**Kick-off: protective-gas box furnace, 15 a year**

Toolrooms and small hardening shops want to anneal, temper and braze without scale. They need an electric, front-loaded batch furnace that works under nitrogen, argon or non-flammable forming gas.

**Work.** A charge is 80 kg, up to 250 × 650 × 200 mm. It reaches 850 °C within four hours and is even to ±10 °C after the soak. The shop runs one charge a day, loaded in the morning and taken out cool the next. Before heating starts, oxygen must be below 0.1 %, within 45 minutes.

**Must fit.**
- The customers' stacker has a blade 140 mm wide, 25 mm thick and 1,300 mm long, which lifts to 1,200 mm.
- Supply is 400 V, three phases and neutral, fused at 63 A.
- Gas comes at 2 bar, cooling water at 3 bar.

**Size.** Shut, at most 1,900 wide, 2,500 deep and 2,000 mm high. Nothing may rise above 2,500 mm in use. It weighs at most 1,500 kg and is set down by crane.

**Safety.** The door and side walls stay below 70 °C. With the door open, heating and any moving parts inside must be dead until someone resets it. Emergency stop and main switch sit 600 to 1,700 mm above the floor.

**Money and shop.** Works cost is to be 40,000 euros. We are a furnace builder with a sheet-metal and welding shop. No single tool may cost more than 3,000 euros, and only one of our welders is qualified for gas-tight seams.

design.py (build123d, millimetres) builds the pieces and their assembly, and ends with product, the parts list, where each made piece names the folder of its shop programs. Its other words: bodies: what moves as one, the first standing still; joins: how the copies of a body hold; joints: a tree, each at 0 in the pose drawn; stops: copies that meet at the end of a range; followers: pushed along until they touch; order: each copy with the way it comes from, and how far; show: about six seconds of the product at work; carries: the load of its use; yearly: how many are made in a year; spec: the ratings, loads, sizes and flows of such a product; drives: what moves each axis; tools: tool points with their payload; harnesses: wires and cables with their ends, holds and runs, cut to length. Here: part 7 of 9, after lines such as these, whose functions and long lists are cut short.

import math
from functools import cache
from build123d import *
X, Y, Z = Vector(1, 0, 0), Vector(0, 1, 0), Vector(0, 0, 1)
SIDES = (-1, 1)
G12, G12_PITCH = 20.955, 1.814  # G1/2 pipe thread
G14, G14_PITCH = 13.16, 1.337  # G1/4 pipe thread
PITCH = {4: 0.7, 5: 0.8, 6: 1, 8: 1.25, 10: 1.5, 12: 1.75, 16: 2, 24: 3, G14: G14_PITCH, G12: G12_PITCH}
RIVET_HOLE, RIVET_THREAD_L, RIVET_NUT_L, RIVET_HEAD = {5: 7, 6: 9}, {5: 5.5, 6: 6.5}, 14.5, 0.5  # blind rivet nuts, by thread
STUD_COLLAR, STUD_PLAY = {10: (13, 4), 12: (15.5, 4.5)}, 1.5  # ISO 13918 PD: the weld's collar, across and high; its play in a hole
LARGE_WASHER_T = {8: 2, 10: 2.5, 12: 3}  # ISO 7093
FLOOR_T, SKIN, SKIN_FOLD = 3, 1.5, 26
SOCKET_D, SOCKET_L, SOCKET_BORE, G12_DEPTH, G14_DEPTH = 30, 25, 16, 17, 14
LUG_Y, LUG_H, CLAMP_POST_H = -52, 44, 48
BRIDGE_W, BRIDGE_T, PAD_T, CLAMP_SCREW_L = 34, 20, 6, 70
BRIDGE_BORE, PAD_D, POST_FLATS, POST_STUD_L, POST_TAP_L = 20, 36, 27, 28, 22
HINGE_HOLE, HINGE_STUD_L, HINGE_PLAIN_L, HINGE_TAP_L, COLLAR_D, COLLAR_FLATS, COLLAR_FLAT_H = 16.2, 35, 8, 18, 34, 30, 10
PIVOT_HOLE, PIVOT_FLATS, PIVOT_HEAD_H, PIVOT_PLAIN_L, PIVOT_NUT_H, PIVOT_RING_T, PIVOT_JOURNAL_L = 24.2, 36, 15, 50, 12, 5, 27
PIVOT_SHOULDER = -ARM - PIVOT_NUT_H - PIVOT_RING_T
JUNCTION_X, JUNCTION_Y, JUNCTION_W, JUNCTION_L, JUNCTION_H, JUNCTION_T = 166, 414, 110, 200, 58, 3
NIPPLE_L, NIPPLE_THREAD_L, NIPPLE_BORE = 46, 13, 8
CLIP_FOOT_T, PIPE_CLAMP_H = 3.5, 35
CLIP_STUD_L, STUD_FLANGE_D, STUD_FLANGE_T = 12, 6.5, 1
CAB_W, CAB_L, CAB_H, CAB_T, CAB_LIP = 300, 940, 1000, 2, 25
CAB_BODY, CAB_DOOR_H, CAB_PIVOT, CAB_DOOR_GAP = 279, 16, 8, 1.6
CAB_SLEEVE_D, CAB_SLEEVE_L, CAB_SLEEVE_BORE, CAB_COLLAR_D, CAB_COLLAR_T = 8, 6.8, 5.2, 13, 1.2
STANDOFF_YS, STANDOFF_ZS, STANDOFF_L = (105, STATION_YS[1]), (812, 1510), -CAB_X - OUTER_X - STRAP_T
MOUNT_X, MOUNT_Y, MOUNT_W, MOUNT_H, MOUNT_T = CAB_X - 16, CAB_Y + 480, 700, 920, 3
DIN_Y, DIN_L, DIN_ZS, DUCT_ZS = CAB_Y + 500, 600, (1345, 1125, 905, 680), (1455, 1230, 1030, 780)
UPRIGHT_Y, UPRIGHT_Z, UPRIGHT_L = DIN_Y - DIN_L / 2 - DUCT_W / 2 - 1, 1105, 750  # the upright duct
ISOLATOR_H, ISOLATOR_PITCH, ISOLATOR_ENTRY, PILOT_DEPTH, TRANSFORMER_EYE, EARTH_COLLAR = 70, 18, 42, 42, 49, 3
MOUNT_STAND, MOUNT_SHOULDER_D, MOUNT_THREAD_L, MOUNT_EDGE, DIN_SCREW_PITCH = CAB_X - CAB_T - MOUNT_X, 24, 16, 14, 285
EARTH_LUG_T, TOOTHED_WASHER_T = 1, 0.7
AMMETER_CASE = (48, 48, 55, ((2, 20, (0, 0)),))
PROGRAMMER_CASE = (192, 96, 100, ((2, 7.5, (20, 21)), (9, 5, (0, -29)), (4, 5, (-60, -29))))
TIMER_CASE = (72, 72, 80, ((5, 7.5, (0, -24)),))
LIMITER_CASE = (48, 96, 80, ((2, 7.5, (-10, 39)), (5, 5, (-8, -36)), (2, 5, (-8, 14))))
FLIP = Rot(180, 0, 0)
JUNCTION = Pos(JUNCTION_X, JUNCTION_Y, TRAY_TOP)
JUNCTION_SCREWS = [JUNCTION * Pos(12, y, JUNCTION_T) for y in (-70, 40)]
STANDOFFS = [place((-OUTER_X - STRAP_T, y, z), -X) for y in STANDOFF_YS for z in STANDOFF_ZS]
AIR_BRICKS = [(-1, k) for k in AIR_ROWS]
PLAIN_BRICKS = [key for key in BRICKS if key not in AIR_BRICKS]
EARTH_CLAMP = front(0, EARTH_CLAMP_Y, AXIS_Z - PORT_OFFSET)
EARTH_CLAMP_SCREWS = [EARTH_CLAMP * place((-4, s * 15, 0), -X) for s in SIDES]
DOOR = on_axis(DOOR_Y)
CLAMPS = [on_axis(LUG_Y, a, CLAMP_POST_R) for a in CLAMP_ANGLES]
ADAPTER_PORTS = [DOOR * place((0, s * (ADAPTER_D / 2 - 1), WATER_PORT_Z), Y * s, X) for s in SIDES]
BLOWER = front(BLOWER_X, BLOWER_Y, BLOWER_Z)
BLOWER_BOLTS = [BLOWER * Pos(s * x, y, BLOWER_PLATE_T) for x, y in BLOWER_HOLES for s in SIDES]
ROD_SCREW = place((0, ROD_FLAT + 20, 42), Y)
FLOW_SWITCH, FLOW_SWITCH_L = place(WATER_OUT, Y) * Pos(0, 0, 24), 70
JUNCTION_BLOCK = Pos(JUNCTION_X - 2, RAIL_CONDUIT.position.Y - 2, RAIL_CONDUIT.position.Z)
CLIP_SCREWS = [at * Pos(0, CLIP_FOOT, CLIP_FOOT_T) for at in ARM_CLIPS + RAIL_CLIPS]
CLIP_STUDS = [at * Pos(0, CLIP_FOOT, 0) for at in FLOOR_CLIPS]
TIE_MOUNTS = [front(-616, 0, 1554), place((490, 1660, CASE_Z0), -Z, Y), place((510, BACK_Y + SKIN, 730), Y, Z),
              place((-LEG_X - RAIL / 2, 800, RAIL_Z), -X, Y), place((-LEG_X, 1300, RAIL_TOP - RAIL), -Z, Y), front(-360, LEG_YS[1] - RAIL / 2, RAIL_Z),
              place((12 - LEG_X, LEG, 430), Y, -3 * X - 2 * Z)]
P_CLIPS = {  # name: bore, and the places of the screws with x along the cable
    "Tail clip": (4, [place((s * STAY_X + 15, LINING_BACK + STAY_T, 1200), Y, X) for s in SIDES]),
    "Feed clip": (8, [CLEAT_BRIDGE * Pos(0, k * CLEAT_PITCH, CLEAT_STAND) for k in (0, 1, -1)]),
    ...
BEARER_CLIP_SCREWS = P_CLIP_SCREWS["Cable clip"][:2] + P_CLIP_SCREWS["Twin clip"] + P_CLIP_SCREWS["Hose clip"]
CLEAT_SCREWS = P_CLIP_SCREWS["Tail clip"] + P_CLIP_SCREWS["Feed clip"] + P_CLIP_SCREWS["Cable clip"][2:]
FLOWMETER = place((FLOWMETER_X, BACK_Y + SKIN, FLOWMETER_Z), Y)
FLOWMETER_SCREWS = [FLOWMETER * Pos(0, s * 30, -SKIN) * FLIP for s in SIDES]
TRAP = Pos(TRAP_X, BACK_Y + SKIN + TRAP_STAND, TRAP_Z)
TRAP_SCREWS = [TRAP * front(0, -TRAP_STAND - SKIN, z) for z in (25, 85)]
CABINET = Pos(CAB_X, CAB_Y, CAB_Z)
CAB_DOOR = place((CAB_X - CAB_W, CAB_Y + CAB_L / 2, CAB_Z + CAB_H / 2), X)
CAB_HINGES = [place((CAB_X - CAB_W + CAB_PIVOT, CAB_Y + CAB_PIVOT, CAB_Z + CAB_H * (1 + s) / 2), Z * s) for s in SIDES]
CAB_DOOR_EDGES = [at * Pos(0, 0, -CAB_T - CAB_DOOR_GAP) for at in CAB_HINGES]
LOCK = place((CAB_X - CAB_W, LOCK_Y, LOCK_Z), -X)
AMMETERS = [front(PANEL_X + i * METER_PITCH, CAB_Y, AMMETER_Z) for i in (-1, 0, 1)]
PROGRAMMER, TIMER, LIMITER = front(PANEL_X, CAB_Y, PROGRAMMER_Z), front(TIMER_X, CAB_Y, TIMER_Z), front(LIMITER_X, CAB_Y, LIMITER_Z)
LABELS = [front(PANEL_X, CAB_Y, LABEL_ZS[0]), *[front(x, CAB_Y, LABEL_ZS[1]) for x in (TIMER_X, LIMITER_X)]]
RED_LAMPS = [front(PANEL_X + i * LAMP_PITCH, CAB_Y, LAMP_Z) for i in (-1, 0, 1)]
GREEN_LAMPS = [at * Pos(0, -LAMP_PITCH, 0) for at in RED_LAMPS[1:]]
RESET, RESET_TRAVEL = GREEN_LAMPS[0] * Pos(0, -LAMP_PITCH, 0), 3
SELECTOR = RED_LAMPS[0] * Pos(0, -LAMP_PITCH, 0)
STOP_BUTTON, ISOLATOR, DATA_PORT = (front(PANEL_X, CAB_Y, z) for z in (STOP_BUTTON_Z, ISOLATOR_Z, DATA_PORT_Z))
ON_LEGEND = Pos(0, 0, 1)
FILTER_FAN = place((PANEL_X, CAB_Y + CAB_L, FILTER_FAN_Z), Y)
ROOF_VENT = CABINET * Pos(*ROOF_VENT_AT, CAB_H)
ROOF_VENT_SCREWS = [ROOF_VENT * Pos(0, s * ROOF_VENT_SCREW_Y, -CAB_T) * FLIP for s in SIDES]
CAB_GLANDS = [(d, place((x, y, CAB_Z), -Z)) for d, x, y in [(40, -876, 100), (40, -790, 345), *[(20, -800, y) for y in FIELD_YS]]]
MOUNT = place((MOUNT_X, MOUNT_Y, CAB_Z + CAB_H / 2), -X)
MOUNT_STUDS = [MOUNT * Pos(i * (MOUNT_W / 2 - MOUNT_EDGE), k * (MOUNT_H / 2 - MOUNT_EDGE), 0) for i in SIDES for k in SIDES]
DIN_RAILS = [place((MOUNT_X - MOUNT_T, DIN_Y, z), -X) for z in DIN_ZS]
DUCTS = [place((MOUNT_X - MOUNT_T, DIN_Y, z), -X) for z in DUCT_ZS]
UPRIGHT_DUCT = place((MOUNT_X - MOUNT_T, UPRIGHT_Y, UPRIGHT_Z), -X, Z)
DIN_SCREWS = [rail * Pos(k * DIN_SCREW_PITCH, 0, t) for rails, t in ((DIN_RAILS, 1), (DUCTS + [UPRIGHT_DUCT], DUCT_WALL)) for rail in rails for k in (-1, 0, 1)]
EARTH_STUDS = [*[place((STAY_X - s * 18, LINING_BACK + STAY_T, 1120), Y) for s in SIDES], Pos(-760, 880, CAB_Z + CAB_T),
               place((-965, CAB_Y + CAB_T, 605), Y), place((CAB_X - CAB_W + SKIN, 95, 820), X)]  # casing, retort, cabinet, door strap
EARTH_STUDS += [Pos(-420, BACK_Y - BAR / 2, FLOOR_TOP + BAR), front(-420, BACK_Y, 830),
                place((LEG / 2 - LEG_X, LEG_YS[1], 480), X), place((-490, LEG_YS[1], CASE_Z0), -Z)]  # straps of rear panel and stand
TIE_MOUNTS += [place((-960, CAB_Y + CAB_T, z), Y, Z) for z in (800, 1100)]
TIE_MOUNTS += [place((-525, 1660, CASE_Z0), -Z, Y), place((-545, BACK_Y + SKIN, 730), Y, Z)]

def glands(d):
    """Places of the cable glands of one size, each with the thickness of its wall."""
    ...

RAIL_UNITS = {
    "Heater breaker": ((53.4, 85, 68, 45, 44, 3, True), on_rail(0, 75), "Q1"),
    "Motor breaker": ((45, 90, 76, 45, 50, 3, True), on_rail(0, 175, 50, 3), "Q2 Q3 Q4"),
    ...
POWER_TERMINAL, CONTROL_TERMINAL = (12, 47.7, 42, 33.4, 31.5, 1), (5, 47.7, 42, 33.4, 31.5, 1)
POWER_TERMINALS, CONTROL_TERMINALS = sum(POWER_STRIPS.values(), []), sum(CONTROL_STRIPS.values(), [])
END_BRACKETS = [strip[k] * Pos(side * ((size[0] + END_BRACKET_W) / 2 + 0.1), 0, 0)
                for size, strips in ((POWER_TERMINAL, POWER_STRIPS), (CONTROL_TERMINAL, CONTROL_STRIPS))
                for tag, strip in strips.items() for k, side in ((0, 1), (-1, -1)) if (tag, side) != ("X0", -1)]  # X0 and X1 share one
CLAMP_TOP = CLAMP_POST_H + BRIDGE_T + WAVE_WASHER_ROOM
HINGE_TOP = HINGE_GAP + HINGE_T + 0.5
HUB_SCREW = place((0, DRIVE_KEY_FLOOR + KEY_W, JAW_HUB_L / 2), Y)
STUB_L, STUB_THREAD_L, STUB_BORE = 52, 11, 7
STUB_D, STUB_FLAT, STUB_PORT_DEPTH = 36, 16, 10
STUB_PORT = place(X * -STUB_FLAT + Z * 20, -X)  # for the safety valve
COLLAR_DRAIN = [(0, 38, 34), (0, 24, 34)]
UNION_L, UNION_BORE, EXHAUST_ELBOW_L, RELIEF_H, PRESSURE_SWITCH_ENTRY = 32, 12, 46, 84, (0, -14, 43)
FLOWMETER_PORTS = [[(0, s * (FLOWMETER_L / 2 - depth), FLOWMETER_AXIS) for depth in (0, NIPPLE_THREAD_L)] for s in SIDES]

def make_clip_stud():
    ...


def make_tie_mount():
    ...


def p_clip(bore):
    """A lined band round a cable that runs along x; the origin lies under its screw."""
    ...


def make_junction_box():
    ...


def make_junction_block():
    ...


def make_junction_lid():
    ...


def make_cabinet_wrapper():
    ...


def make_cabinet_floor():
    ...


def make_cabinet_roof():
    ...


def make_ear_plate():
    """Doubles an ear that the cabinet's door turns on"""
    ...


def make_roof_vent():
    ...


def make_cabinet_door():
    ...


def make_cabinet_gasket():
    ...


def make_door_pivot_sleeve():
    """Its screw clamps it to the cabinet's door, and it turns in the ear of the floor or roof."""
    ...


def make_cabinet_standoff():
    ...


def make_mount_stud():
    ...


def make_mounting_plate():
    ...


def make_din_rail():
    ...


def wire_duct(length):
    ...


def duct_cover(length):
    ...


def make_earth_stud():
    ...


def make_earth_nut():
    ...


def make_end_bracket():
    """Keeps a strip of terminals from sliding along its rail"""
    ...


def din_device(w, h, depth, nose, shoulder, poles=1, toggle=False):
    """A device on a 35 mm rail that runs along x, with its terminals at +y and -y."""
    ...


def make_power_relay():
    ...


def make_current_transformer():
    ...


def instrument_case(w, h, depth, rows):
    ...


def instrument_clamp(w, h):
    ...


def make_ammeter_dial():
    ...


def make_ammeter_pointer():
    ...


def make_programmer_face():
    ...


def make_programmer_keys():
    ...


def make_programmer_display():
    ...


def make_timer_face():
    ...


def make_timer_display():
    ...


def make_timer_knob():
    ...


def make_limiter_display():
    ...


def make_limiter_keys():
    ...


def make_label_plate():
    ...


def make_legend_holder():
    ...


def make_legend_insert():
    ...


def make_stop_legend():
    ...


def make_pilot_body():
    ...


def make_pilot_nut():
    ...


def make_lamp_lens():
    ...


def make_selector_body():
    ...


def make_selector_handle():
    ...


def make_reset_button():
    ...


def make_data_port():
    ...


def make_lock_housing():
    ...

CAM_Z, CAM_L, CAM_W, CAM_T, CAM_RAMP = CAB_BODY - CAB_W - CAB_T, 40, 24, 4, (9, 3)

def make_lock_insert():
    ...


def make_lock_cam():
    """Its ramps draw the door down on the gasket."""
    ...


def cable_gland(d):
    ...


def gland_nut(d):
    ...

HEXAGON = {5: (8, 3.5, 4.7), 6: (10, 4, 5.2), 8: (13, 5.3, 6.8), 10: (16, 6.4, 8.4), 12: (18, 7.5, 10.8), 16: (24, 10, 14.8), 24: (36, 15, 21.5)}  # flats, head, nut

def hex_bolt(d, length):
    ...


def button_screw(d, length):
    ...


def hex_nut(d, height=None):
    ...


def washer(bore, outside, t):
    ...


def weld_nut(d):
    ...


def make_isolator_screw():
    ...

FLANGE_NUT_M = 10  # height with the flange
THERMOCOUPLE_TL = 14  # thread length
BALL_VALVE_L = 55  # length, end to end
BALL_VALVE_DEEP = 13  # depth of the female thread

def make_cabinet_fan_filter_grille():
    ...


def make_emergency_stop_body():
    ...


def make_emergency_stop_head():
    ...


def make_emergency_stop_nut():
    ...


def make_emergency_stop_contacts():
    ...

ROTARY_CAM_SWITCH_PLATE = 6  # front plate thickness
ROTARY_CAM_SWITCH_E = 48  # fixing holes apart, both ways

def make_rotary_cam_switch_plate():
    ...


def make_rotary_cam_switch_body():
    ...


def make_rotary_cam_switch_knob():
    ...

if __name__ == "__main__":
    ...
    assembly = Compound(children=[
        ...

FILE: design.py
        *[at * button_screw(5, 20) for at in CLIP_SCREWS + BEARER_CLIP_SCREWS],  # Clip screw
        *[at * make_clip_stud() for at in CLIP_STUDS],  # Clip stud
        *[at * Pos(0, 0, CLIP_FOOT_T) * hex_nut(5) for at in CLIP_STUDS],  # Clip nut
        *[at * make_tie_mount() for at in TIE_MOUNTS],  # Tie mount
        *[at * p_clip(P_CLIPS["Tail clip"][0]) for at in P_CLIPS["Tail clip"][1]],  # Tail clip
        *[at * p_clip(P_CLIPS["Feed clip"][0]) for at in P_CLIPS["Feed clip"][1]],  # Feed clip
        *[at * p_clip(P_CLIPS["Cable clip"][0]) for at in P_CLIPS["Cable clip"][1]],  # Cable clip
        *[at * p_clip(P_CLIPS["Twin clip"][0]) for at in P_CLIPS["Twin clip"][1]],  # Twin clip
        *[at * p_clip(P_CLIPS["Hose clip"][0]) for at in P_CLIPS["Hose clip"][1]],  # Hose clip
        *[at * button_screw(5, 8) for at in CLEAT_SCREWS],  # Cleat screw
        JUNCTION * make_junction_box(),  # Junction box-1
        JUNCTION_BLOCK * make_junction_block(),  # Junction block-1

        JUNCTION * Pos(0, 0, JUNCTION_H) * make_junction_lid(),  # Junction lid-1
        *[at * button_screw(5, 20) for at in JUNCTION_SCREWS],  # Junction screw
        *[at * button_screw(5, 8) for at in DIN_SCREWS],  # Rail screw

        CABINET * make_cabinet_wrapper(),  # Cabinet wrapper-1
        CABINET * make_cabinet_floor(),  # Cabinet floor-1
        CABINET * Pos(0, 0, CAB_H) * make_cabinet_roof(),  # Cabinet roof-1
        *[at * make_ear_plate() for at in CAB_HINGES],  # Ear plate
        ROOF_VENT * make_roof_vent(),  # Roof vent-1
        FILTER_FAN * make_cabinet_fan_filter_grille(),  # Filter fan-1
        CAB_DOOR * make_cabinet_door(),  # Cabinet door-1
        CAB_DOOR * Pos(0, 0, SKIN) * make_cabinet_gasket(),  # Cabinet gasket-1
        *[at * Pos(0, 0, -SKIN) * FLIP * Rot(0, 0, 90) * weld_nut(5) for at in CAB_DOOR_EDGES],  # Door weld nut
        *[at * make_door_pivot_sleeve() for at in CAB_DOOR_EDGES],  # Door pivot sleeve
        *[at * Pos(0, 0, CAB_SLEEVE_L + CAB_COLLAR_T) * button_screw(5, 16) for at in CAB_DOOR_EDGES],  # Door pivot screw
        *[at * washer(8.4, 16, CAB_DOOR_GAP) for at in CAB_DOOR_EDGES],  # Nylon washer
        LOCK * make_lock_housing(),  # Lock housing-1
        LOCK * Pos(0, 0, -SKIN) * make_pilot_nut(),  # Lock nut-1
        LOCK * make_lock_insert(),  # Lock insert-1
        LOCK * Pos(0, 0, CAM_Z - CAM_T) * make_lock_cam(),  # Lock cam-1
        *[at * make_cabinet_standoff() for at in STANDOFFS],  # Cabinet standoff
        *[at * Pos(0, 0, STANDOFF_L + CAB_T) * washer(10.5, 30, LARGE_WASHER_T[10]) for at in STANDOFFS],  # Cabinet washer
        *[at * Pos(0, 0, STANDOFF_L + CAB_T + LARGE_WASHER_T[10]) * hex_bolt(10, 90) for at in STANDOFFS],  # Cabinet bolt
        MOUNT * make_mounting_plate(),  # Mounting plate-1
        *[at * FLIP * make_mount_stud() for at in MOUNT_STUDS],  # Mount stud
        *[at * Pos(0, 0, MOUNT_T) * hex_nut(8) for at in MOUNT_STUDS],  # Mount nut
        *[at * make_din_rail() for at in DIN_RAILS],  # DIN rail
        *[at * wire_duct(DIN_L) for at in DUCTS],  # Wire duct
        UPRIGHT_DUCT * wire_duct(UPRIGHT_L),  # Upright duct-1
        *[at * duct_cover(DIN_L) for at in DUCTS],  # Duct cover
        UPRIGHT_DUCT * duct_cover(UPRIGHT_L),  # Upright cover-1
        *[at * din_device(*RAIL_UNITS["Heater breaker"][0]) for at in RAIL_UNITS["Heater breaker"][1]],  # Heater breaker
        *[at * din_device(*RAIL_UNITS["Motor breaker"][0]) for at in RAIL_UNITS["Motor breaker"][1]],  # Motor breaker
        *[at * din_device(*RAIL_UNITS["Control breaker"][0]) for at in RAIL_UNITS["Control breaker"][1]],  # Control breaker
        *[at * din_device(*RAIL_UNITS["Safety relay"][0]) for at in RAIL_UNITS["Safety relay"][1]],  # Safety relay
        *[at * din_device(*RAIL_UNITS["Power supply"][0]) for at in RAIL_UNITS["Power supply"][1]],  # Power supply
        *[at * din_device(*RAIL_UNITS["Motor contactor"][0]) for at in RAIL_UNITS["Motor contactor"][1]],  # Motor contactor
        *[at * din_device(*RAIL_UNITS["Potential block"][0]) for at in RAIL_UNITS["Potential block"][1]],  # Potential block
        *[at * din_device(*RAIL_UNITS["Heater contactor"][0]) for at in RAIL_UNITS["Heater contactor"][1]],  # Heater contactor
        *[at * din_device(*RAIL_UNITS["Neutral bar"][0]) for at in RAIL_UNITS["Neutral bar"][1]],  # Neutral bar
        *[at * din_device(*RAIL_UNITS["Earth bar"][0]) for at in RAIL_UNITS["Earth bar"][1]],  # Earth bar
        *[at * make_current_transformer() for at in RAIL_UNITS["Current transformer"][1]],  # Current transformer
        *[at * make_power_relay() for at in RAIL_UNITS["Power relay"][1]],  # Power relay
        *[at * din_device(*POWER_TERMINAL) for at in POWER_TERMINALS],  # Power terminal
        *[at * din_device(*CONTROL_TERMINAL) for at in CONTROL_TERMINALS],  # Control terminal
        *[at * make_end_bracket() for at in END_BRACKETS],  # End bracket
        *[at * make_earth_stud() for at in EARTH_STUDS],  # Earth stud
        *[at * Pos(0, 0, EARTH_COLLAR + EARTH_LUG_T + TOOTHED_WASHER_T) * make_earth_nut() for at in EARTH_STUDS],  # Earth nut
        CAB_GLANDS[0][1] * cable_gland(40),  # Supply gland-1
        CAB_GLANDS[0][1] * Pos(0, 0, -CAB_T) * gland_nut(40),  # Supply gland nut-1
        *[at * cable_gland(40) for at, t in glands(40)[1:]],  # Heater gland
        *[at * Pos(0, 0, -t) * gland_nut(40) for at, t in glands(40)[1:]],  # Heater gland nut
        *[at * cable_gland(20) for at, t in glands(20)],  # Small gland
        *[at * Pos(0, 0, -t) * gland_nut(20) for at, t in glands(20)],  # Small gland nut

        *[at * instrument_case(*AMMETER_CASE) for at in AMMETERS],  # Ammeter
        *[at * make_ammeter_dial() for at in AMMETERS],  # Ammeter dial
        *[at * make_ammeter_pointer() for at in AMMETERS],  # Ammeter pointer
        *[at * instrument_clamp(48, 48) for at in AMMETERS],  # Ammeter clamp
        PROGRAMMER * instrument_case(*PROGRAMMER_CASE),  # Programmer-1
        PROGRAMMER * make_programmer_face(),  # Programmer face-1
        PROGRAMMER * Pos(60, 0, 7) * make_programmer_keys(),  # Programmer keys-1
        *[PROGRAMMER * Pos(x, y, 7) * make_programmer_display() for x in (-63, -20) for y in (6, 30)],  # Programmer display
        PROGRAMMER * instrument_clamp(192, 96),  # Programmer clamp-1
        TIMER * instrument_case(*TIMER_CASE),  # Timer-1
        TIMER * Pos(0, 0, 6) * make_timer_face(),  # Timer face-1
        TIMER * Pos(-8, 2, 7) * make_timer_display(),  # Timer display-1
        TIMER * Pos(21, -19, 7) * make_timer_knob(),  # Timer knob-1
        TIMER * instrument_clamp(72, 72),  # Timer clamp-1
        LIMITER * instrument_case(*LIMITER_CASE),  # Limiter-1
        *[LIMITER * Pos(0, y, 6) * make_limiter_display() for y in (14, 30)],  # Limiter display
        LIMITER * Pos(0, -22, 6) * make_limiter_keys(),  # Limiter keys-1
        LIMITER * instrument_clamp(48, 96),  # Limiter clamp-1
        *[at * make_label_plate() for at in LABELS],  # Label plate
        *[at * make_legend_holder() for at in [*RED_LAMPS, *GREEN_LAMPS, RESET, SELECTOR]],  # Legend holder
        *[at * Pos(0, 24, 1) * make_legend_insert() for at in [*RED_LAMPS, *GREEN_LAMPS, RESET, SELECTOR]],  # Legend insert
        *[at * ON_LEGEND * make_pilot_body() for at in RED_LAMPS + GREEN_LAMPS],  # Lamp body
        *[at * ON_LEGEND * make_lamp_lens() for at in RED_LAMPS],  # Red lens
        *[at * ON_LEGEND * make_lamp_lens() for at in GREEN_LAMPS],  # Green lens
        *[at * Pos(0, 0, -CAB_T) * make_pilot_nut() for at in [*RED_LAMPS, *GREEN_LAMPS, RESET]],  # Lamp nut
        RESET * ON_LEGEND * make_selector_body(),  # Reset body-1
        RESET * ON_LEGEND * make_reset_button(),  # Reset button-1
        SELECTOR * ON_LEGEND * make_selector_body(),  # Selector body-1
        SELECTOR * ON_LEGEND * make_selector_handle(),  # Selector handle-1
        SELECTOR * Pos(0, 0, -CAB_T) * make_pilot_nut(),  # Selector nut-1
        STOP_BUTTON * make_stop_legend(),  # Stop legend-1
        STOP_BUTTON * ON_LEGEND * make_emergency_stop_body(),  # Emergency stop body-1
        STOP_BUTTON * ON_LEGEND * make_emergency_stop_head(),  # Emergency stop head-1
        STOP_BUTTON * ON_LEGEND * make_emergency_stop_nut(),  # Emergency stop nut-1
        STOP_BUTTON * ON_LEGEND * make_emergency_stop_contacts(),  # Emergency stop contacts-1
        ISOLATOR * make_rotary_cam_switch_plate(),  # Isolator plate-1
        ISOLATOR * make_rotary_cam_switch_body(),  # Isolator body-1
        ISOLATOR * Rot(0, 0, 90) * make_rotary_cam_switch_knob(),  # Isolator knob-1
        *[ISOLATOR * at * Pos(0, 0, ROTARY_CAM_SWITCH_PLATE - 2.5) * make_isolator_screw() for at in GridLocations(ROTARY_CAM_SWITCH_E, ROTARY_CAM_SWITCH_E, 2, 2)],  # Isolator screw
        DATA_PORT * make_data_port(),  # Data port-1
        DATA_PORT * Pos(0, 0, -CAB_T) * make_pilot_nut(),  # Data port nut-1
    ])


# Pieces

DARK, PALE, BLUE = "#1b263b paint", "#e2e4e8 paint", "#1530b0 paint"
S235, DC01, C45, ALLOY = "mild steel S235", "steel DC01", "steel C45", "alloy steel 42CrMo4"  # 42CrMo4 is bought quenched and tempered
BOLT_STEEL, NUT_STEEL, MANIFOLD_ALLOY = "steel, class 8.8", "steel, class 8", "aluminium 6061-T6"
STAINLESS, HEAT_STEEL, SLEEVE_STEEL, FIBRE = "stainless steel 304", "stainless steel 310", "stainless steel 420", "ceramic fibre board"
ZINC, BLACKENED = "zinc steel", "blackened steel"
WHITE, GREY, BLACK, RED, YELLOW = "#e8eaea plastic", "#a9afb4 plastic", "#17191d plastic", "#d0202a plastic", "#f2c21a plastic"


def xyz(point):
    return [round(c, 3) for c in Vector(point)]


def spot(frame, *point):
    """A point of a frame, in the product's coordinates."""
    return xyz((frame * Pos(*point)).position)


def out(frame):
    return frame.z_axis.direction


def thread(male, d, start, end, pitch=None):
    """Numbers for start and end lie on the z axis."""
    start, end = (Z * p if isinstance(p, (int, float)) else p for p in (start, end))
    return {"male": male, "d": d, "pitch": pitch or PITCH[d], "from": xyz(start), "to": xyz(end)}


def tapped(d, screws, frame, start, end):
    """Female threads in the piece that stands at frame, from start to end under each screw's head."""
    return [thread(False, d, spot(frame.inverse() * screw, 0, 0, -start), spot(frame.inverse() * screw, 0, 0, -end)) for screw in screws]


def made(material, finish, *names, **more):
    return {name: {"folder": name.lower().replace(" ", "_"), "material": material, "finish": finish, **more} for name in names}


def standard(size, *names, **more):
    return {name: {"bought": size, **more} for name in names}


def bought(what, *parts, **more):
    """One unit as sold; each part is (name, material, finish, grams, threads ...)."""
    return {name: {"bought": what, "material": material, "finish": finish, "grams": grams, **({"threads": threads} if threads else {}), **more}
            for name, material, finish, grams, *threads in parts}


M22_BODY, M22_NUT = thread(True, 22, -1, -15, 1.5), thread(False, 22, 0, -5, 1.5)

PIECES = {
    # Stand
    **made(S235, DARK, "Leg", "End rail", "Side rail", "Mid rail", "Tray rail", "Pump tray", "Foot plate"),
    **bought("weld nut DIN 929 M12, plain steel", ("Weld nut", S235, DARK, 14, thread(False, 12, 0, 10))),
    **standard("ISO4017 M12x80", "Set bolt"),  # run up to touch, and set with thread locker
    **bought("flange button screw M6 x 20 with locking ribs, zinc plated", ("Tray screw", BOLT_STEEL, ZINC, 5.6, thread(True, 6, 0, -20))),
    **bought("blind rivet nut M6, knurled, flush head, wall 0.5 to 3, steel", ("Rivet nut", S235, ZINC, 3.4, thread(False, 6, RIVET_THREAD_L[6] - RIVET_NUT_L, -RIVET_NUT_L))),
    **bought("blind rivet nut M5, knurled, flush head, wall 3 to 5.5, steel", ("Small rivet nut", S235, ZINC, 1.9, thread(False, 5, RIVET_THREAD_L[5] - RIVET_NUT_L, -RIVET_NUT_L))),

    # Casing
    **made(S235, PALE, "Front post", "Rear post", "Post spigot", "Rest pad", "Sill", "Top rail", "Side rib", "Cross rail", "Roof bearer", "Floor bearer",
           "Floor sheet", "Back stay", "Cleat bridge", "Cabinet strap", "Lifting strap", "Standoff pad"),
    **made(STAINLESS, "stainless steel", "Probe socket", threads=[thread(False, G12, SOCKET_L, SOCKET_L - G12_DEPTH)]),
    **made(S235, DARK, "Front plate"),
    **made(DC01, PALE, "Left panel", "Right panel", "Rear panel", "Terminal cover", "Roof panel"),
    **bought("flange button screw M6 x 16 with locking ribs, zinc plated", ("Panel screw", BOLT_STEEL, ZINC, 4.9, thread(True, 6, 0, -16))),
    **bought("weld nut DIN 929 M10, plain steel", ("Standoff nut", S235, PALE, 9.6, thread(False, 10, 0, 8))),
    **bought("weld stud M12 x 20, ISO 13918, steel 4.8", ("Plate stud", S235, "steel", 20, thread(True, 12, STUD_COLLAR[12][1], 20))),
    **standard("ISO7089 M12", "Plate washer"),
    **standard("DIN1587 M12", "Dome nut", finish="chrome"),

    # Lining and heaters
    **made(FIBRE, "#d9d6cf", "Floor board", "Hearth board"),
    **made(FIBRE, "#ece7da", "Side board", "Outer side board", "Roof board", "Outer roof board", "Front board", "Carrier board", "Rear board", "Outer rear board",
           "Hearth facing", "Air throat"),
    **made(HEAT_STEEL, "stainless steel", "Air liner", "Liner lid", "Liner lug"),
    **bought("ceramic tube 32 x 25 x 26, C410, 1200 C", ("Air nozzle", "ceramic C410", "#e0d2b4", 17)),
    **bought("ceramic fibre blanket 25 x 120 x 2340, 128 kg/m3, 1260 C", ("End packing", FIBRE, "#ece7da", 850)),
    **bought("ceramic fibre blanket 25 x 120 x 1116, 128 kg/m3, 1260 C", ("Roof packing", FIBRE, "#ece7da", 430)),
    **made("firebrick", "#e4d5b4", "Hearth brick", "Air brick"),
    **made("castable refractory ceramic", "#d6c8a8", "Retort pier", "Front pier"),
    **made("kanthal FeCrAl", "steel", "Heater coil", "Lead out"),
    **made("ceramic C410", "#e0d2b4", "Wall carrier", "Hearth carrier", "Heater plug", "Terminal bush"),
    **bought("soft ceramic fibre half shell 28 x 15 x 100, 1260 C", ("Exhaust packing", FIBRE, "#ece7da", 16)),
    **bought("soft ceramic fibre half shell 21 x 15 x 100, 1260 C", ("Probe packing", FIBRE, "#ece7da", 14)),
    **bought("soft ceramic fibre half shell 12 x 15 x 100, 1260 C", ("Lance packing", FIBRE, "#ece7da", 10)),
    **bought("ceramic fibre blanket 19 x 240 x 2700, 128 kg/m3, 1260 C", ("Neck packing", FIBRE, "#ece7da", 1550)),
    **bought("lining anchor M6 x 260 with 36 washer, stainless 310", ("Wall anchor", HEAT_STEEL, "stainless steel", 77, thread(True, 6, -235, -260))),
    **bought("lining anchor M6 x 220 with 36 washer, stainless 310", ("Roof anchor", HEAT_STEEL, "stainless steel", 68, thread(True, 6, -195, -220))),
    **bought("element support tube 32.5 x 22 x 1130, one end slotted, ceramic C530, 1350 C", ("Heater tube", "ceramic C410", "#efe9dc", 1110)),
    **bought("element clamp for 8 mm rod and 16 mm2 cable, stainless, 60 A", ("Heater terminal", STAINLESS, "stainless steel", 45)),
    **bought("porcelain terminal block, 7 poles with 4 to 6 bridged, 16 mm2, 400 V 60 A", ("Heater block", "porcelain", "#f1eee6", 170)),
    **bought("temperature probe K, 15 x 500, G1/2, head, 1150 C", ("Thermocouple", HEAT_STEEL, "stainless steel", 857, thread(True, G12, 0, -THERMOCOUPLE_TL))),

    # Retort, collar and charging basket
    **made(HEAT_STEEL, "stainless steel", "Retort shell", "Retort neck", "Retort head", "Exhaust tube", "Probe tube", "Gas lance", "Lance clip", "Basket stop",
           "Guide shell", "Guide front", "Guide hook", "Guide skid", "Load shelf", "Shelf rib", "Charge rail", "Charge tray"),
    **bought("clevis pin with head ISO 2341 A 10 x 90, stainless 310", ("Basket pin", HEAT_STEEL, "stainless steel", 63)),
    **made(STAINLESS, DARK, "Retort flange", "Jacket rim", "Jacket wall", "Jacket back"),
    **bought("weld stud M10 x 20, ISO 13918, stainless A2", ("Retort stud", STAINLESS, "stainless steel", 13, thread(True, 10, STUD_COLLAR[10][1], 20))),
    **bought("heavy washer DIN 7349 M10, 25 x 4, zinc steel", ("Retort washer", S235, ZINC, 13)),
    **standard("ISO4032 M10", "Retort nut"),
    **bought("screw plug G1/2, DIN 910, stainless", *[(name, STAINLESS, "stainless steel", 90, thread(True, G12, 0, -11)) for name in ("Jacket plug", "Manifold plug")]),
    **bought("O-ring 830 x 10, silicone 50 Shore A, 200 C", ("Door seal", "silicone", "#b5482f rubber", 240)),
    **bought("earthing clamp for 12 tube, stainless, half with terminal 16 mm2",
             ("Earth clamp", STAINLESS, "stainless steel", 75, *tapped(5, EARTH_CLAMP_SCREWS, EARTH_CLAMP, 5, 12))),
    **bought("earthing clamp for 12 tube, stainless, plain half", ("Earth clamp cap", STAINLESS, "stainless steel", 17)),
    **standard("ISO7380 M5x12", "Earth clamp screw", material=STAINLESS, finish="stainless steel"),

    # Door clamps
    **made(S235, DARK, "Clamp lug", threads=[thread(False, 16, 0, -LUG_H)]),
    **made(ALLOY, BLACKENED, "Clamp post", threads=[thread(True, 16, -2 * PITCH[16], -POST_STUD_L), thread(False, 12, CLAMP_TOP, CLAMP_TOP - POST_TAP_L)]),
    **made(ALLOY, DARK, "Clamp bridge"),
    **bought("wave spring washer 21 x 36 x 0.4, three waves, 1.2 high, spring steel", ("Wave washer", "spring steel", BLACKENED, 2.1), flexible=True),
    **bought("large or penny washer ISO7093 M12, 37 x 3, zinc steel", ("Post washer", S235, DARK, 22)),
    **standard("ISO4762 M12x20", "Post screw", finish=BLACKENED),
    **bought("cross knob 63, cast aluminium, with steel screw M12 x 70", ("Cross knob", C45, "aluminium", 150, thread(True, 12, 1, CLAMP_SCREW_L))),

    # Hinges and swing frame
    **made(S235, DARK, "Hinge lug", "Hinge rib", "Hinge bar", "Swing upright", "Lower arm", "Upper arm", "Arm sleeve", "Tube cap", "Lower gusset", "Upper gusset", "Frame lug", "Frame rib"),
    **made(C45, BLACKENED, "Hinge pin", threads=[thread(True, 16, -HINGE_PLAIN_L, -HINGE_STUD_L), thread(False, 8, HINGE_TOP, HINGE_TOP - HINGE_TAP_L)]),
    **made(C45, BLACKENED, "Pivot pin", threads=[thread(True, 24, -PIVOT_PLAIN_L, PIVOT_SHOULDER)]),
    **made(C45, BLACKENED, "Pivot ring"),
    **standard("ISO7040 M16", "Hinge nut", finish=BLACKENED),
    **bought("thrust ball bearing 51104, 20 x 35 x 10", ("Thrust shaft washer", "bearing steel 100Cr6", "steel", 14.8),
             ("Thrust balls", "bearing steel 100Cr6", "steel", 9.8), ("Thrust housing washer", "bearing steel 100Cr6", "steel", 14.4)),
    **bought("flanged sintered bush 20 x 26 x 15, flange 32 x 3", ("Bush", "sintered bronze", "bronze", 27)),
    **bought("large or penny washer ISO7093 M8, 24 x 2, zinc steel", ("Hinge washer", S235, ZINC, 6)),
    **standard("ISO4017 M8x16", "Hinge bolt"),  # set with thread locker
    **standard("ISO4035 M24", "Pivot nut"),  # set with thread locker

    # Door
    **made(S235, DARK, "Door disc", "Handle post", "Clamp pad", "Switch striker", "Door bracket", "Pivot plate", "Pivot boss", "Pivot stop"),
    **bought("bridge handle, 179 between centres, for M8 socket screws, glass-filled polyamide, 150 C", ("Door handle", "PA6-GF30", "#232c3f plastic", 150)),
    **standard("ISO4762 M8x25", "Handle screw", finish=BLACKENED),
    **made(HEAT_STEEL, "stainless steel", "Plug can", "Shaft tube", "Well floor"),
    **made(STAINLESS, "stainless steel", "Plug well"),
    **bought("metal bellows 48 x 54 with weld ends 35 x 1.5, 8 folds of 0.2, +-4 mm, 30 N/mm, vacuum to 2 bar, stainless 310, 800 C",
             ("Plug bellows", HEAT_STEEL, "stainless steel", 55)),
    **standard("ISO7380 M5x6", "Door screw"),
    **made(S235, DARK, "Tongue plate"),
    **made(FIBRE, "#ece7da", "Plug filling"),
    **made("aluminium 5052-H32", "#646d7a paint", "Rating plate"),
    **standard("ISO4017 M10x35", "Pivot bolt"),
    **bought("serrated flange nut M10, class 8, zinc plated, DIN 6923",
             *[(name, NUT_STEEL, ZINC, 13, thread(False, 10, 0, FLANGE_NUT_M)) for name in ("Bracket nut", "Housing nut", "Motor nut")]),  # the motor's bond the door to its earth core
    **standard("ISO7089 M10", "Pivot washer"),

    # Circulation fan
    **made(STAINLESS, DARK, "Fan housing", threads=tapped(G14, ADAPTER_PORTS, DOOR, 0, G14_DEPTH)),
    **made(STAINLESS, "stainless steel", "Dip tube", "Nose sleeve", "Channel lid", "Fan water pipe"),
    **made("bronze CuSn12", "bronze", "Cooling bush"),
    **made(STAINLESS, PALE, "Water stub", threads=[thread(True, G14, -3, -STUB_THREAD_L), thread(False, G14, STUB_L, STUB_L - G14_DEPTH),
                                                         thread(False, G14, spot(STUB_PORT, 0, 0, 0), spot(STUB_PORT, 0, 0, -STUB_PORT_DEPTH))]),
    **made(HEAT_STEEL, "stainless steel", "Fan shaft", "Impeller hub", "Impeller disc", "Impeller blade"),
    **made(C45, "steel", "Bearing spacer", "Outer spacer", "Seal spacer"),
    **made(SLEEVE_STEEL, "stainless steel", "Seal sleeve"),
    **standard("ORING 120x4", "Housing O ring", material="rubber FKM"),
    **standard("BEARING 6206", "Fan bearing inner", "Fan bearing outer"),
    **bought("shaft circlip DIN 471 30 x 1.5, groove 28.6 x 1.6", ("Shaft circlip", "spring steel", BLACKENED, 3.3), flexible=True),
    **bought("bore circlip DIN 472 62 x 2, groove 65 x 2.15", ("Bore circlip", "spring steel", BLACKENED, 12), flexible=True),
    **bought("flat snap ring SB 50 x 1.5 for a bore, groove 51.2 x 1.6, stainless", ("Bush circlip", "stainless spring steel", "stainless steel", 4), flexible=True),
    **bought("shaft seal 35 x 47 x 8, PTFE lip in a stainless case, may run dry, vacuum to 10 bar, 200 C", ("Shaft seal", "PTFE", BLACK, 16)),
    **bought("jaw coupling 19, 40 x 50, bores 19 H7 with keyways, spider 92 Shore A, 10 Nm, 20 Nm peak",
             ("Coupling hub", "aluminium 6061-T6", "aluminium", 52, thread(False, 5, spot(HUB_SCREW, 0, 0, 0.3), spot(HUB_SCREW, 0, 0, 8))),
             ("Coupling spider", "TPE", "#ee9a2a plastic", 8)),
    **bought("set screw ISO 4026 M5 x 8", ("Hub screw", BOLT_STEEL, BLACKENED, 1, thread(True, 5, 1, 8))),
    **bought("parallel key DIN6885 A 6 x 6 x 14, steel", ("Coupling key", C45, "steel", 3.6)),
    **bought("parallel key DIN6885 A 6 x 6 x 25, stainless 310", ("Impeller key", HEAT_STEEL, "stainless steel", 7)),
    **standard("ISO7089 M16", "Impeller washer", material=HEAT_STEEL, finish="stainless steel"),
    **standard("ISO4032 M16", "Impeller nut", material=HEAT_STEEL, finish="stainless steel"),
    **standard("ISO4035 M16", "Impeller locknut", material=HEAT_STEEL, finish="stainless steel"),
    **bought("IEC induction motor 80 B5, 0.75 kW, 1400 rpm, 230/400 V, with spring-applied brake 10 Nm fed from its terminals, and two auxiliary terminals",
             ("Fan motor", "aluminium A380", PALE, 10960), ("Fan motor cowl", DC01, PALE, 460), ("Fan motor shaft", C45, "steel", 985)),
    **bought("weld stud M10 x 62, ISO 13918, steel 4.8", ("Motor stud", S235, ZINC, 36, thread(True, 10, STUD_COLLAR[10][1], 62))),
    **bought("hose tail G1/4 x 10, brass", ("Hose tail", "brass CW617N", "brass", 28, thread(True, G14, 0, -10))),
    **bought("boiler safety valve G1/4 with hose tail 10, opens at 4 bar, steam 10 kg/h", ("Fan safety valve", "brass CW617N", "brass", 120, thread(True, G14, 0, -9))),
    **bought("barrel nipple G1/4 x 46, stainless", *[(name, STAINLESS, "stainless steel", 30, thread(True, G14, 0, NIPPLE_THREAD_L),
                                                      thread(True, G14, NIPPLE_L - NIPPLE_THREAD_L, NIPPLE_L)) for name in ("Water nipple", "Gas nipple")]),
    **bought("compression elbow 10 x G1/4 female, brass", ("Brass elbow", "brass CW617N", "brass", 60, thread(False, G14, -20, -8))),
    **bought("water flow switch for 10 tube, brass, spring-loaded, reed contact closes at 1 l/min, 24 V 0.5 A", ("Fan flow switch", "brass CW617N", "brass", 120)),
    **bought("compression hose tail 10 x 10, brass", ("Pipe tail", "brass CW617N", "brass", 24)),

    # Collar water circuit
    **made(STAINLESS, "stainless steel", "Outlet pipe", "Return pipe", "Outlet stub"),
    **bought("compression elbow 12 x 12, stainless", ("Pipe union", STAINLESS, "stainless steel", 70)),
    **bought("compression elbow 12 x G1/2 male, brass", ("Outlet elbow", "brass CW617N", "brass", 150, thread(True, G12, 0, -12))),
    **bought("compression adapter 12 x G1/2 female, brass", ("Water outlet", "brass CW617N", "brass", 110, thread(False, G12, 24, 8))),
    **bought("boiler safety valve G1/2 with side outlet G1/2, opens at 4 bar, for 50 kW",
             ("Collar safety valve", "brass CW617N", "brass", 400, thread(True, G12, 0, -12), thread(False, G12, *COLLAR_DRAIN))),
    **bought("water flow switch G1/2, brass, reed contact closes at 2 l/min, 24 V 0.5 A",
             ("Flow switch", "brass CW617N", "brass", 260, thread(True, G12, 0, -13), thread(False, G12, FLOW_SWITCH_L, FLOW_SWITCH_L - 16))),
    **bought("pipe clamp 12, DIN 3015, lower half, blue PP", ("Pipe clamp base", "PP", "#2a6fd6 plastic", 15)),
    **bought("pipe clamp 12, DIN 3015, upper half, blue PP", ("Pipe clamp cap", "PP", "#2a6fd6 plastic", 7)),
    **bought("pipe clamp 12, DIN 3015, lower half, grey PA", ("Pipe clip base", "PA6", GREY, 18)),
    **bought("pipe clamp 12, DIN 3015, upper half, grey PA", ("Pipe clip cap", "PA6", GREY, 8)),
    **standard("ISO4762 M6x40", "Pipe clamp screw"),
    **bought("hose elbow 16 x G1/2 male, brass", ("Inlet elbow", "brass CW617N", "brass", 130, thread(True, G12, 0, -12))),
    **bought("water hose 16 x 4, EPDM with braid, 10 bar", ("Water hose", "rubber EPDM", "#a98a5e rubber", 210), flexible=True),
    **bought("hose coupling 16 x G1/2 female, brass", ("Water inlet", "brass CW617N", "brass", 210, thread(False, G12, 48, 32))),
    **bought("crimp ferrule for 24 hose, stainless", ("Hose ferrule", STAINLESS, "stainless steel", 7)),

    # Cooling air
    **bought("centrifugal blower with motor, 0.37 kW, 2800 rpm, 400 V, 600 m3/h",
             ("Blower scroll", "galvanised steel DX51D", "#c9ced2 paint", 7200, *tapped(8, BLOWER_BOLTS, BLOWER, 6, 18)),
             ("Blower motor", "aluminium A380", "#7c8884 paint", 5600), ("Blower wheel", "galvanised steel DX51D", ZINC, 2900)),
    **made(S235, DARK, "Blower plate"),
    **made(S235, BLUE, "Blower stiffener"),
    **bought("serrated flange bolt M8 x 16, class 8.8, zinc plated, DIN 6921", ("Blower bolt", BOLT_STEEL, ZINC, 16, thread(True, 8, 0, -16))),
    **bought("serrated flange bolt M6 x 20, class 8.8, zinc plated, DIN 6921", ("Foot bolt", BOLT_STEEL, ZINC, 8.9, thread(True, 6, -2, -20))),
    **made("silicone", "#b5482f rubber", "Blower gasket"),
    **made(S235, DARK, "Flue frame", "Rod bearing", "Flap hub", "Flap pan"),
    **made(FIBRE, "#ece7da", "Flue sleeve", "Flue seat", "Flap pad"),
    **made(C45, BLACKENED, "Flap rod"),
    **made(S235, ZINC, "Actuator bracket"),
    **bought("serrated flange bolt M6 x 25, class 8.8, zinc plated, DIN 6921", ("Flue bolt", BOLT_STEEL, ZINC, 9.9, thread(True, 6, -7, -25))),
    **bought("slotted spring pin ISO 8752 3 x 24, heavy duty, 6.32 kN", ("Flap pin", "spring steel", BLACKENED, 0.8), flexible=True),
    **bought("rotary damper actuator, 20 Nm, 90 degrees in 90 s, 24 V 4 W, self-locking gear",
             ("Actuator case", "PC", "#8b9299 plastic", 780), ("Actuator cover", "PC", "#ee6f35 plastic", 50),
             ("Actuator clamp", S235, ZINC, 220, *tapped(6, [ROD_SCREW], Location(), 3, 19)), ("Actuator pointer", "PC", "#ee9a2a plastic", 8)),
    **standard("ISO4017 M6x20", "Rod screw"),

    # Vacuum and gas
    **bought("rotary vane vacuum pump with motor, 6 m3/h, 0.37 kW, 1400 rpm, 230 V", ("Pump motor", "aluminium A380", "#14171d paint", 8200),
             ("Pump plate", "aluminium 5052-H32", "aluminium", 7), ("Pump housing", "aluminium A380", "#c8ccc9 paint", 2900),
             ("Pump inlet", "brass CW617N", "brass", 60), ("Pump rotor", C45, "steel", 950)),
    **bought("elbow G1/2 male with metal-seated cone union, stainless, 500 C", ("Exhaust elbow", STAINLESS, "stainless steel", 170, thread(True, G12, 0, -12))),
    **bought("adapter G1/2 male with metal-seated cone union, stainless", ("Exhaust union", STAINLESS, "stainless steel", 95, thread(True, G12, 0, -12))),
    **made(MANIFOLD_ALLOY, "aluminium", "Manifold", "Inlet block"),
    **standard("ISO4762 M6x65", "Manifold screw"),
    **bought("compound pressure gauge 63, -1 to +0.6 bar, G1/4 below", ("Gauge stem", "brass C360", "brass", 30, thread(True, G14, 0, -11)),
             ("Gauge case", STAINLESS, "stainless steel", 70), ("Gauge dial", "aluminium 5052-H32", "white paint", 3), ("Gauge pointer", "aluminium 5052-H32", "black paint", 0.2)),
    **bought("relief valve G1/2 with piped outlet G1/2, opens at 5 mbar, tight under vacuum, 200 C",
             ("Relief valve", STAINLESS, "stainless steel", 570, thread(True, G12, 0, -12), thread(False, G12, RELIEF_H, RELIEF_H - 16))),
    **bought("safety valve G1/2, opens at 50 mbar, tight under vacuum, 200 C", ("Safety valve", STAINLESS, "stainless steel", 520, thread(True, G12, 0, -12))),
    **bought("diaphragm pressure switch G1/4, closes at +2 mbar, vacuum-proof, 24 V 1 A", ("Pressure switch", "aluminium A380", "aluminium", 140, thread(True, G14, 0, -11))),
    **bought("hexagon nipple G1/2, stainless", ("Vent nipple", STAINLESS, "stainless steel", 60, thread(True, G12, 0, -12), thread(True, G12, 8, 20))),
    **bought("ball valve G1/2, female, lever, DN 15, 30 bar",
             ("Vent valve", "brass CW617N", "nickel", 170, *[thread(False, G12, X * s * BALL_VALVE_L / 2, X * s * (BALL_VALVE_L / 2 - BALL_VALVE_DEEP)) for s in SIDES]),
             ("Vent handle", S235, RED, 50)),
    **bought("vacuum solenoid valve G1/2, DN 8, shut without current, 24 V 10 W", ("Vacuum valve", "brass CW617N", "brass", 560, thread(True, G12, 0, -11))),
    **bought("vacuum inlet trap with pleated element, 5 micron, 10 m3/h, hose tails 13",
             ("Vacuum trap", "aluminium A380", "aluminium", 430, *tapped(5, TRAP_SCREWS, TRAP, SKIN, 13)),
             ("Trap element", "PET", WHITE, 60), ("Trap lid", "aluminium A380", "aluminium", 150)),
    **bought("gas solenoid valve G1/4, DN 4, shut without current, with needle bypass set to 5 l/min, 24 V 8 W",
             ("Gas valve", "brass CW617N", "brass", 380, thread(True, G14, 0, -11), thread(False, G14, 54, 40))),
    **bought("gas solenoid valve G1/4, DN 4, direct acting, shut without current, vacuum to 6 bar, 24 V 8 W",
             ("Shutoff valve", "brass CW617N", "brass", 360, thread(True, G14, 0, -11), thread(False, G14, 54, 40))),
    **bought("float flowmeter with needle valve, 3 to 30 l/min nitrogen, G1/4",
             ("Flowmeter", "acrylic", "clear", 260, *[thread(False, G14, *port) for port in FLOWMETER_PORTS], *tapped(5, FLOWMETER_SCREWS, FLOWMETER, SKIN, 13))),
    **bought("compression hose tail 12 x 10, stainless", ("Lance tail", STAINLESS, "stainless steel", 40)),
    **standard("ISO7380 M5x10", "Unit screw"),
    **standard("ISO7380 M5x12", "Long unit screw"),

    # Door switch, conduits and junction box
    **bought("tongue-operated safety switch, ISO 14119 type 2, 2 NC with positive opening, 24 V 3 A, IP65", ("Door switch", "PA6-GF30", "#1c2147 plastic", 95),
             ("Switch lid", "PA6-GF30", WHITE, 5), ("Switch gland", "PA6", WHITE, 10), ("Switch plunger", STAINLESS, "steel", 7)),
    **bought("actuator tongue for the safety switch, stainless", ("Switch tongue", STAINLESS, "stainless steel", 11)),
    **standard("ISO7380 M5x12", "Tongue screw"),  # set with thread locker
    **made("PVC", "#1d2433 plastic", "Arm conduit", "Floor conduit", "Rail conduit"),
    **bought("push-on coupling, rigid conduit 25 to corrugated conduit 16", ("Conduit adapter", "PA6", WHITE, 9)),
    **bought("push-on elbow 45 degrees, rigid conduit 25 to corrugated conduit 16", ("Conduit elbow", "PA6", WHITE, 11)),
    **bought("conduit clip 25", ("Conduit clip", "PA6", WHITE, 8)),
    **bought("conduit clip 25 with spacer foot", ("Tall conduit clip", "PA6", WHITE, 12)),
    **bought("self-adhesive cable tie mount 26 x 26", ("Tie mount", "PA6", BLACK, 2)),

    **{name: piece for size, (bore, places) in P_CLIPS.items() for name, piece in
       bought(f"P-clip {bore} mm, band 12 wide, stainless with silicone liner, 200 C, M5", (size, STAINLESS, "stainless steel", 3.5 + 0.3 * bore)).items()},
    **standard("ISO7380 M5x20", "Clip screw", "Junction screw"),
    **standard("ISO7380 M5x8", "Cleat screw"),
    **bought("weld stud M5 x 12, ISO 13918, steel 4.8", ("Clip stud", S235, "steel", 1.7, thread(True, 5, 1.5, CLIP_STUD_L))),
    **standard("ISO4032 M5", "Clip nut"),
    **bought("junction box base 200 x 110, IP55, with 3 terminals 2.5 mm2, 24 A", ("Junction box", "PC", "#cfd3cf plastic", 190), ("Junction block", "PA6", GREY, 25)),
    **bought("junction box lid 200 x 110, snap-on", ("Junction lid", "PC", "#cfd3cf plastic", 110)),

    # Cabinet
    **made(DC01, PALE, "Cabinet wrapper", "Cabinet floor", "Cabinet roof", "Cabinet door", "Ear plate"),
    **made("foam", "black rubber", "Cabinet gasket"),
    **made(S235, "#14171d paint", "Cabinet standoff"),
    **made("galvanised steel DX51D", ZINC, "Mounting plate"),
    **bought("roof vent 380 x 200 with filter mat, IP54", ("Roof vent", "ABS", WHITE, 620, *tapped(5, ROOF_VENT_SCREWS, ROOF_VENT, CAB_T, 13.5))),
    **bought("cabinet filter fan, cut-out 124, 55 m3/h, 230 V 19 W", ("Filter fan", "ABS", WHITE, 1000)),
    **bought("weld nut DIN 929 M5, plain steel", ("Door weld nut", S235, PALE, 1.7, thread(False, 5, 0, 4))),
    **made("brass C360", "nickel", "Door pivot sleeve"),
    **standard("ISO7380 M5x16", "Door pivot screw"),
    **standard("NYLON M8", "Nylon washer"),
    **bought("quarter-turn cabinet lock, double bit, with cam", ("Lock housing", "zinc", BLACK, 70, M22_BODY), ("Lock insert", "zinc", BLACKENED, 25),
             ("Lock cam", S235, ZINC, 17)),
    **bought("fixing ring M22 x 1.5", *[(name, "PA6", BLACK, 1.5, M22_NUT) for name in ("Lock nut", "Lamp nut", "Selector nut", "Data port nut")]),
    **bought("large or penny washer ISO7093 M10, 30 x 2.5, zinc steel", ("Cabinet washer", S235, ZINC, 12)),
    **standard("ISO4017 M10x90", "Cabinet bolt"),
    **made(S235, PALE, "Mount stud", threads=[thread(True, 8, -MOUNT_T, -MOUNT_THREAD_L)]),
    **standard("ISO4032 M8", "Mount nut"),
    **bought("DIN rail 35 x 7.5 x 600, EN 60715", ("DIN rail", "galvanised steel DX51D", ZINC, 220)),
    **bought("slotted wiring duct 40 x 60 x 600", ("Wire duct", "PVC", GREY, 200)),
    **bought("slotted wiring duct 40 x 60 x 750", ("Upright duct", "PVC", GREY, 250)),
    **bought("snap-on cover 40 x 600 for wiring trunking", ("Duct cover", "PVC", GREY, 60)),
    **bought("snap-on cover 40 x 750 for wiring trunking", ("Upright cover", "PVC", GREY, 75)),
    **standard("ISO7380 M5x8", "Rail screw"),
    **bought("circuit breaker 3-pole, B 50 A, 400 V, DIN rail", ("Heater breaker", "PA6", WHITE, 360)),
    **bought("motor circuit breaker 1 to 4 A, 400 V, DIN rail", ("Motor breaker", "PA6", GREY, 280)),
    **bought("circuit breaker 1-pole, C 6 A, 230 V, DIN rail", ("Control breaker", "PA6", WHITE, 120)),
    **bought("power supply 230 V to 24 V 5 A, DIN rail", ("Power supply", "aluminium 5052-H32", "aluminium", 600)),
    **bought("safety relay 24 V, two channels, monitored reset with feedback loop, 2 NO, DIN rail", ("Safety relay", "PA6", YELLOW, 190)),
    **bought("distribution terminal, 8 ways 2.5 mm2, 24 A, DIN rail", ("Potential block", "PA6", GREY, 24)),
    **bought("neutral terminal bar, 12 ways 16 mm2, 63 A, DIN rail", ("Neutral bar", "PA6", "#2a6fd6 plastic", 55)),
    **bought("earth terminal bar, 12 ways 16 mm2, bonds to its DIN rail", ("Earth bar", "PA6", "#3f9c35 plastic", 60)),
    **bought("earthing weld stud M6 x 12 with collar, copper plated steel", ("Earth stud", S235, "copper plated steel", 7, thread(True, 6, EARTH_COLLAR, 15))),
    **bought("hexagon nut M6 with captive toothed lock washer, zinc plated", ("Earth nut", S235, ZINC, 2.8, thread(False, 6, 0, HEXAGON[6][2]))),
    **bought("contactor 3-pole with NC mirror contact, 60 A AC-1, 400 V, coil 24 V, DIN rail", ("Heater contactor", "PA6", GREY, 950)),
    **bought("contactor 3-pole with NC mirror contact, 9 A AC-3, 400 V, coil 24 V, DIN rail", ("Motor contactor", "PA6", GREY, 290)),
    **bought("current transformer 50/5 A, window 21, DIN rail", ("Current transformer", "PA6", BLACK, 220)),
    **bought("solid-state relay 75 A, 480 V, input 24 V, on heat sink, DIN rail", ("Power relay", "aluminium 6063-T6", "#17191d paint", 900)),
    **bought("terminal 16 mm2, 76 A, DIN rail", ("Power terminal", "PA6", GREY, 17)),
    **bought("terminal 2.5 mm2, 24 A, DIN rail", ("Control terminal", "PA6", GREY, 8)),
    **bought("end bracket 6 wide, with clamping screw, DIN rail", ("End bracket", "PA6", GREY, 7)),
    **{name: piece for d, size, grams in ((40, "Supply", 60), (40, "Heater", 60), (20, "Small", 13)) for name, piece in {
        **bought(f"cable gland M{d} x 1.5, nylon, IP68", (f"{size} gland", "PA6", GREY, grams, thread(True, d, 0, -11, 1.5))),
        **bought(f"gland locknut M{d} x 1.5, nylon", (f"{size} gland nut", "PA6", GREY, d / 8, thread(False, d, 0, -6, 1.5)))}.items()},

    # Control panel
    **bought("moving-iron ammeter 48 x 48, 50/5 A", ("Ammeter", "PC", "#70777f plastic", 90), ("Ammeter dial", "PC", WHITE, 2), ("Ammeter pointer", "PC", BLACK, 0.1)),
    **bought("temperature programmer 192 x 96, PID, 30 programs of 15 steps, 230 V 10 W", ("Programmer", "PC", "#6d7885 plastic", 760),
             ("Programmer face", "PC", "#c5cfdb plastic", 20), ("Programmer keys", "PC", "#8d9cb3 plastic", 7), ("Programmer display", "PC", "#8e1226 plastic", 1)),
    **bought("purge timer 72 x 72, contacts for running and run out, 24 V 2 W", ("Timer", "PC", BLACK, 220), ("Timer face", "PC", "#e9a92c plastic", 5),
             ("Timer display", "PC", "#c9c6c0 plastic", 1), ("Timer knob", "PC", "#e9a92c plastic", 2)),
    **bought("temperature limiter 48 x 96, type K input, latching cut-out, second contact closed below 100 C, 230 V 5 W", ("Limiter", "PC", "#4d5d70 plastic", 240),
             ("Limiter display", "PC", BLACK, 1), ("Limiter keys", "PC", "#8fb0cb plastic", 1)),
    **bought("panel clamp frame 48 x 48", ("Ammeter clamp", "PA6", BLACK, 7)),
    **bought("panel clamp frame 192 x 96", ("Programmer clamp", "PA6", BLACK, 20)),
    **bought("panel clamp frame 72 x 72", ("Timer clamp", "PA6", BLACK, 10)),
    **bought("panel clamp frame 48 x 96", ("Limiter clamp", "PA6", BLACK, 10)),
    **bought("self-adhesive label plate 48 x 18", ("Label plate", "ABS", "#c6cacf plastic", 1)),
    **bought("legend holder 30 x 49 for 22 devices", ("Legend holder", "ABS", BLACK, 1), ("Legend insert", "ABS", WHITE, 0.3)),
    **bought("pilot lamp 22 mm, LED 24 V 0.5 W", ("Lamp body", "PA6", BLACK, 18, M22_BODY), ("Red lens", "PC", RED, 3), ("Green lens", "PC", "#1d9a3c plastic", 3)),
    **bought("illuminated push button 22 mm, spring return, 1 NO, 24 V 3 A, LED 0.5 W", ("Reset body", "PA6", BLACK, 28, M22_BODY), ("Reset button", "PC", "#1d9a3c plastic", 5)),
    **bought("selector switch 22 mm, 2 positions with detent, 1 NO, 24 V 3 A", ("Selector body", "PA6", BLACK, 28, M22_BODY), ("Selector handle", "PA6", BLACK, 6)),
    **bought("yellow legend disc 86 for an emergency stop", ("Stop legend", "ABS", YELLOW, 6)),
    **bought("emergency stop 22 mm for a 3 mm panel, 40 mm head, twist release, 2 NC, 24 V 3 A", ("Emergency stop body", "PA6", YELLOW, 14, thread(True, 22, -0.5, -13, 1.5)),
             ("Emergency stop head", "PA6", "#ec4a44 plastic", 14), ("Emergency stop nut", "PA6", GREY, 4, thread(False, 22, -3, -9, 1.5)),
             ("Emergency stop contacts", "PA6", GREY, 28)),
    **bought("main switch 63 A, 3-pole, 400 V, 0-1 with detent", ("Isolator knob", "PA6", RED, 16), ("Isolator plate", "PA6", YELLOW, 22),
             ("Isolator body", "PA6", GREY, 290, *[thread(False, 4, at.position - Z * 2, at.position - Z * 14) for at in GridLocations(ROTARY_CAM_SWITCH_E, ROTARY_CAM_SWITCH_E, 2, 2)])),
    **bought("low-head screw M4 x 12", ("Isolator screw", S235, ZINC, 2, thread(True, 4, 0, -12))),
    **bought("USB panel socket 22 mm with cap", ("Data port", "PA6", BLACK, 25, M22_BODY)),
}


# Bodies and joins

def one(*names):
    return [f"{name}-1" for name in names]


def each(name, *numbers):
    return [f"{name}-{k}" for k in numbers]


def many(count, *names, first=1):
    return [f"{name}-{k}" for name in names for k in range(first, first + count)]


def joined(how, firsts, seconds):
    """Pairs two lists of copies in turn; the longer is shared out evenly over the shorter."""
    count = max(len(firsts), len(seconds))
    return [[firsts[k * len(firsts) // count], seconds[k * len(seconds) // count], how] for k in range(count)]


def weld(firsts, seconds):
    return joined("weld", firsts, seconds)


CLAMP_NUMBERS = range(1, len(CLAMPS) + 1)
ON_RAILS = {**{name: unit[1] for name, unit in RAIL_UNITS.items()}, "Power terminal": POWER_TERMINALS, "Control terminal": CONTROL_TERMINALS, "End bracket": END_BRACKETS}
RAIL_DEVICES = [[f"{name}-{k}" for name, places in ON_RAILS.items() for k, at in enumerate(places, 1) if round(at.position.Z) == z] for z in DIN_ZS]
CORNER_POSTS = ["Front post-1", "Rear post-1", "Front post-2", "Rear post-2"]
STRAPS = one("Cabinet strap") + many(3, "Lifting strap")
BRICK_NAMES = {key: f"{name}-{k}" for name, keys in (("Hearth brick", PLAIN_BRICKS), ("Air brick", AIR_BRICKS))
               for k, key in enumerate(keys, 1)}
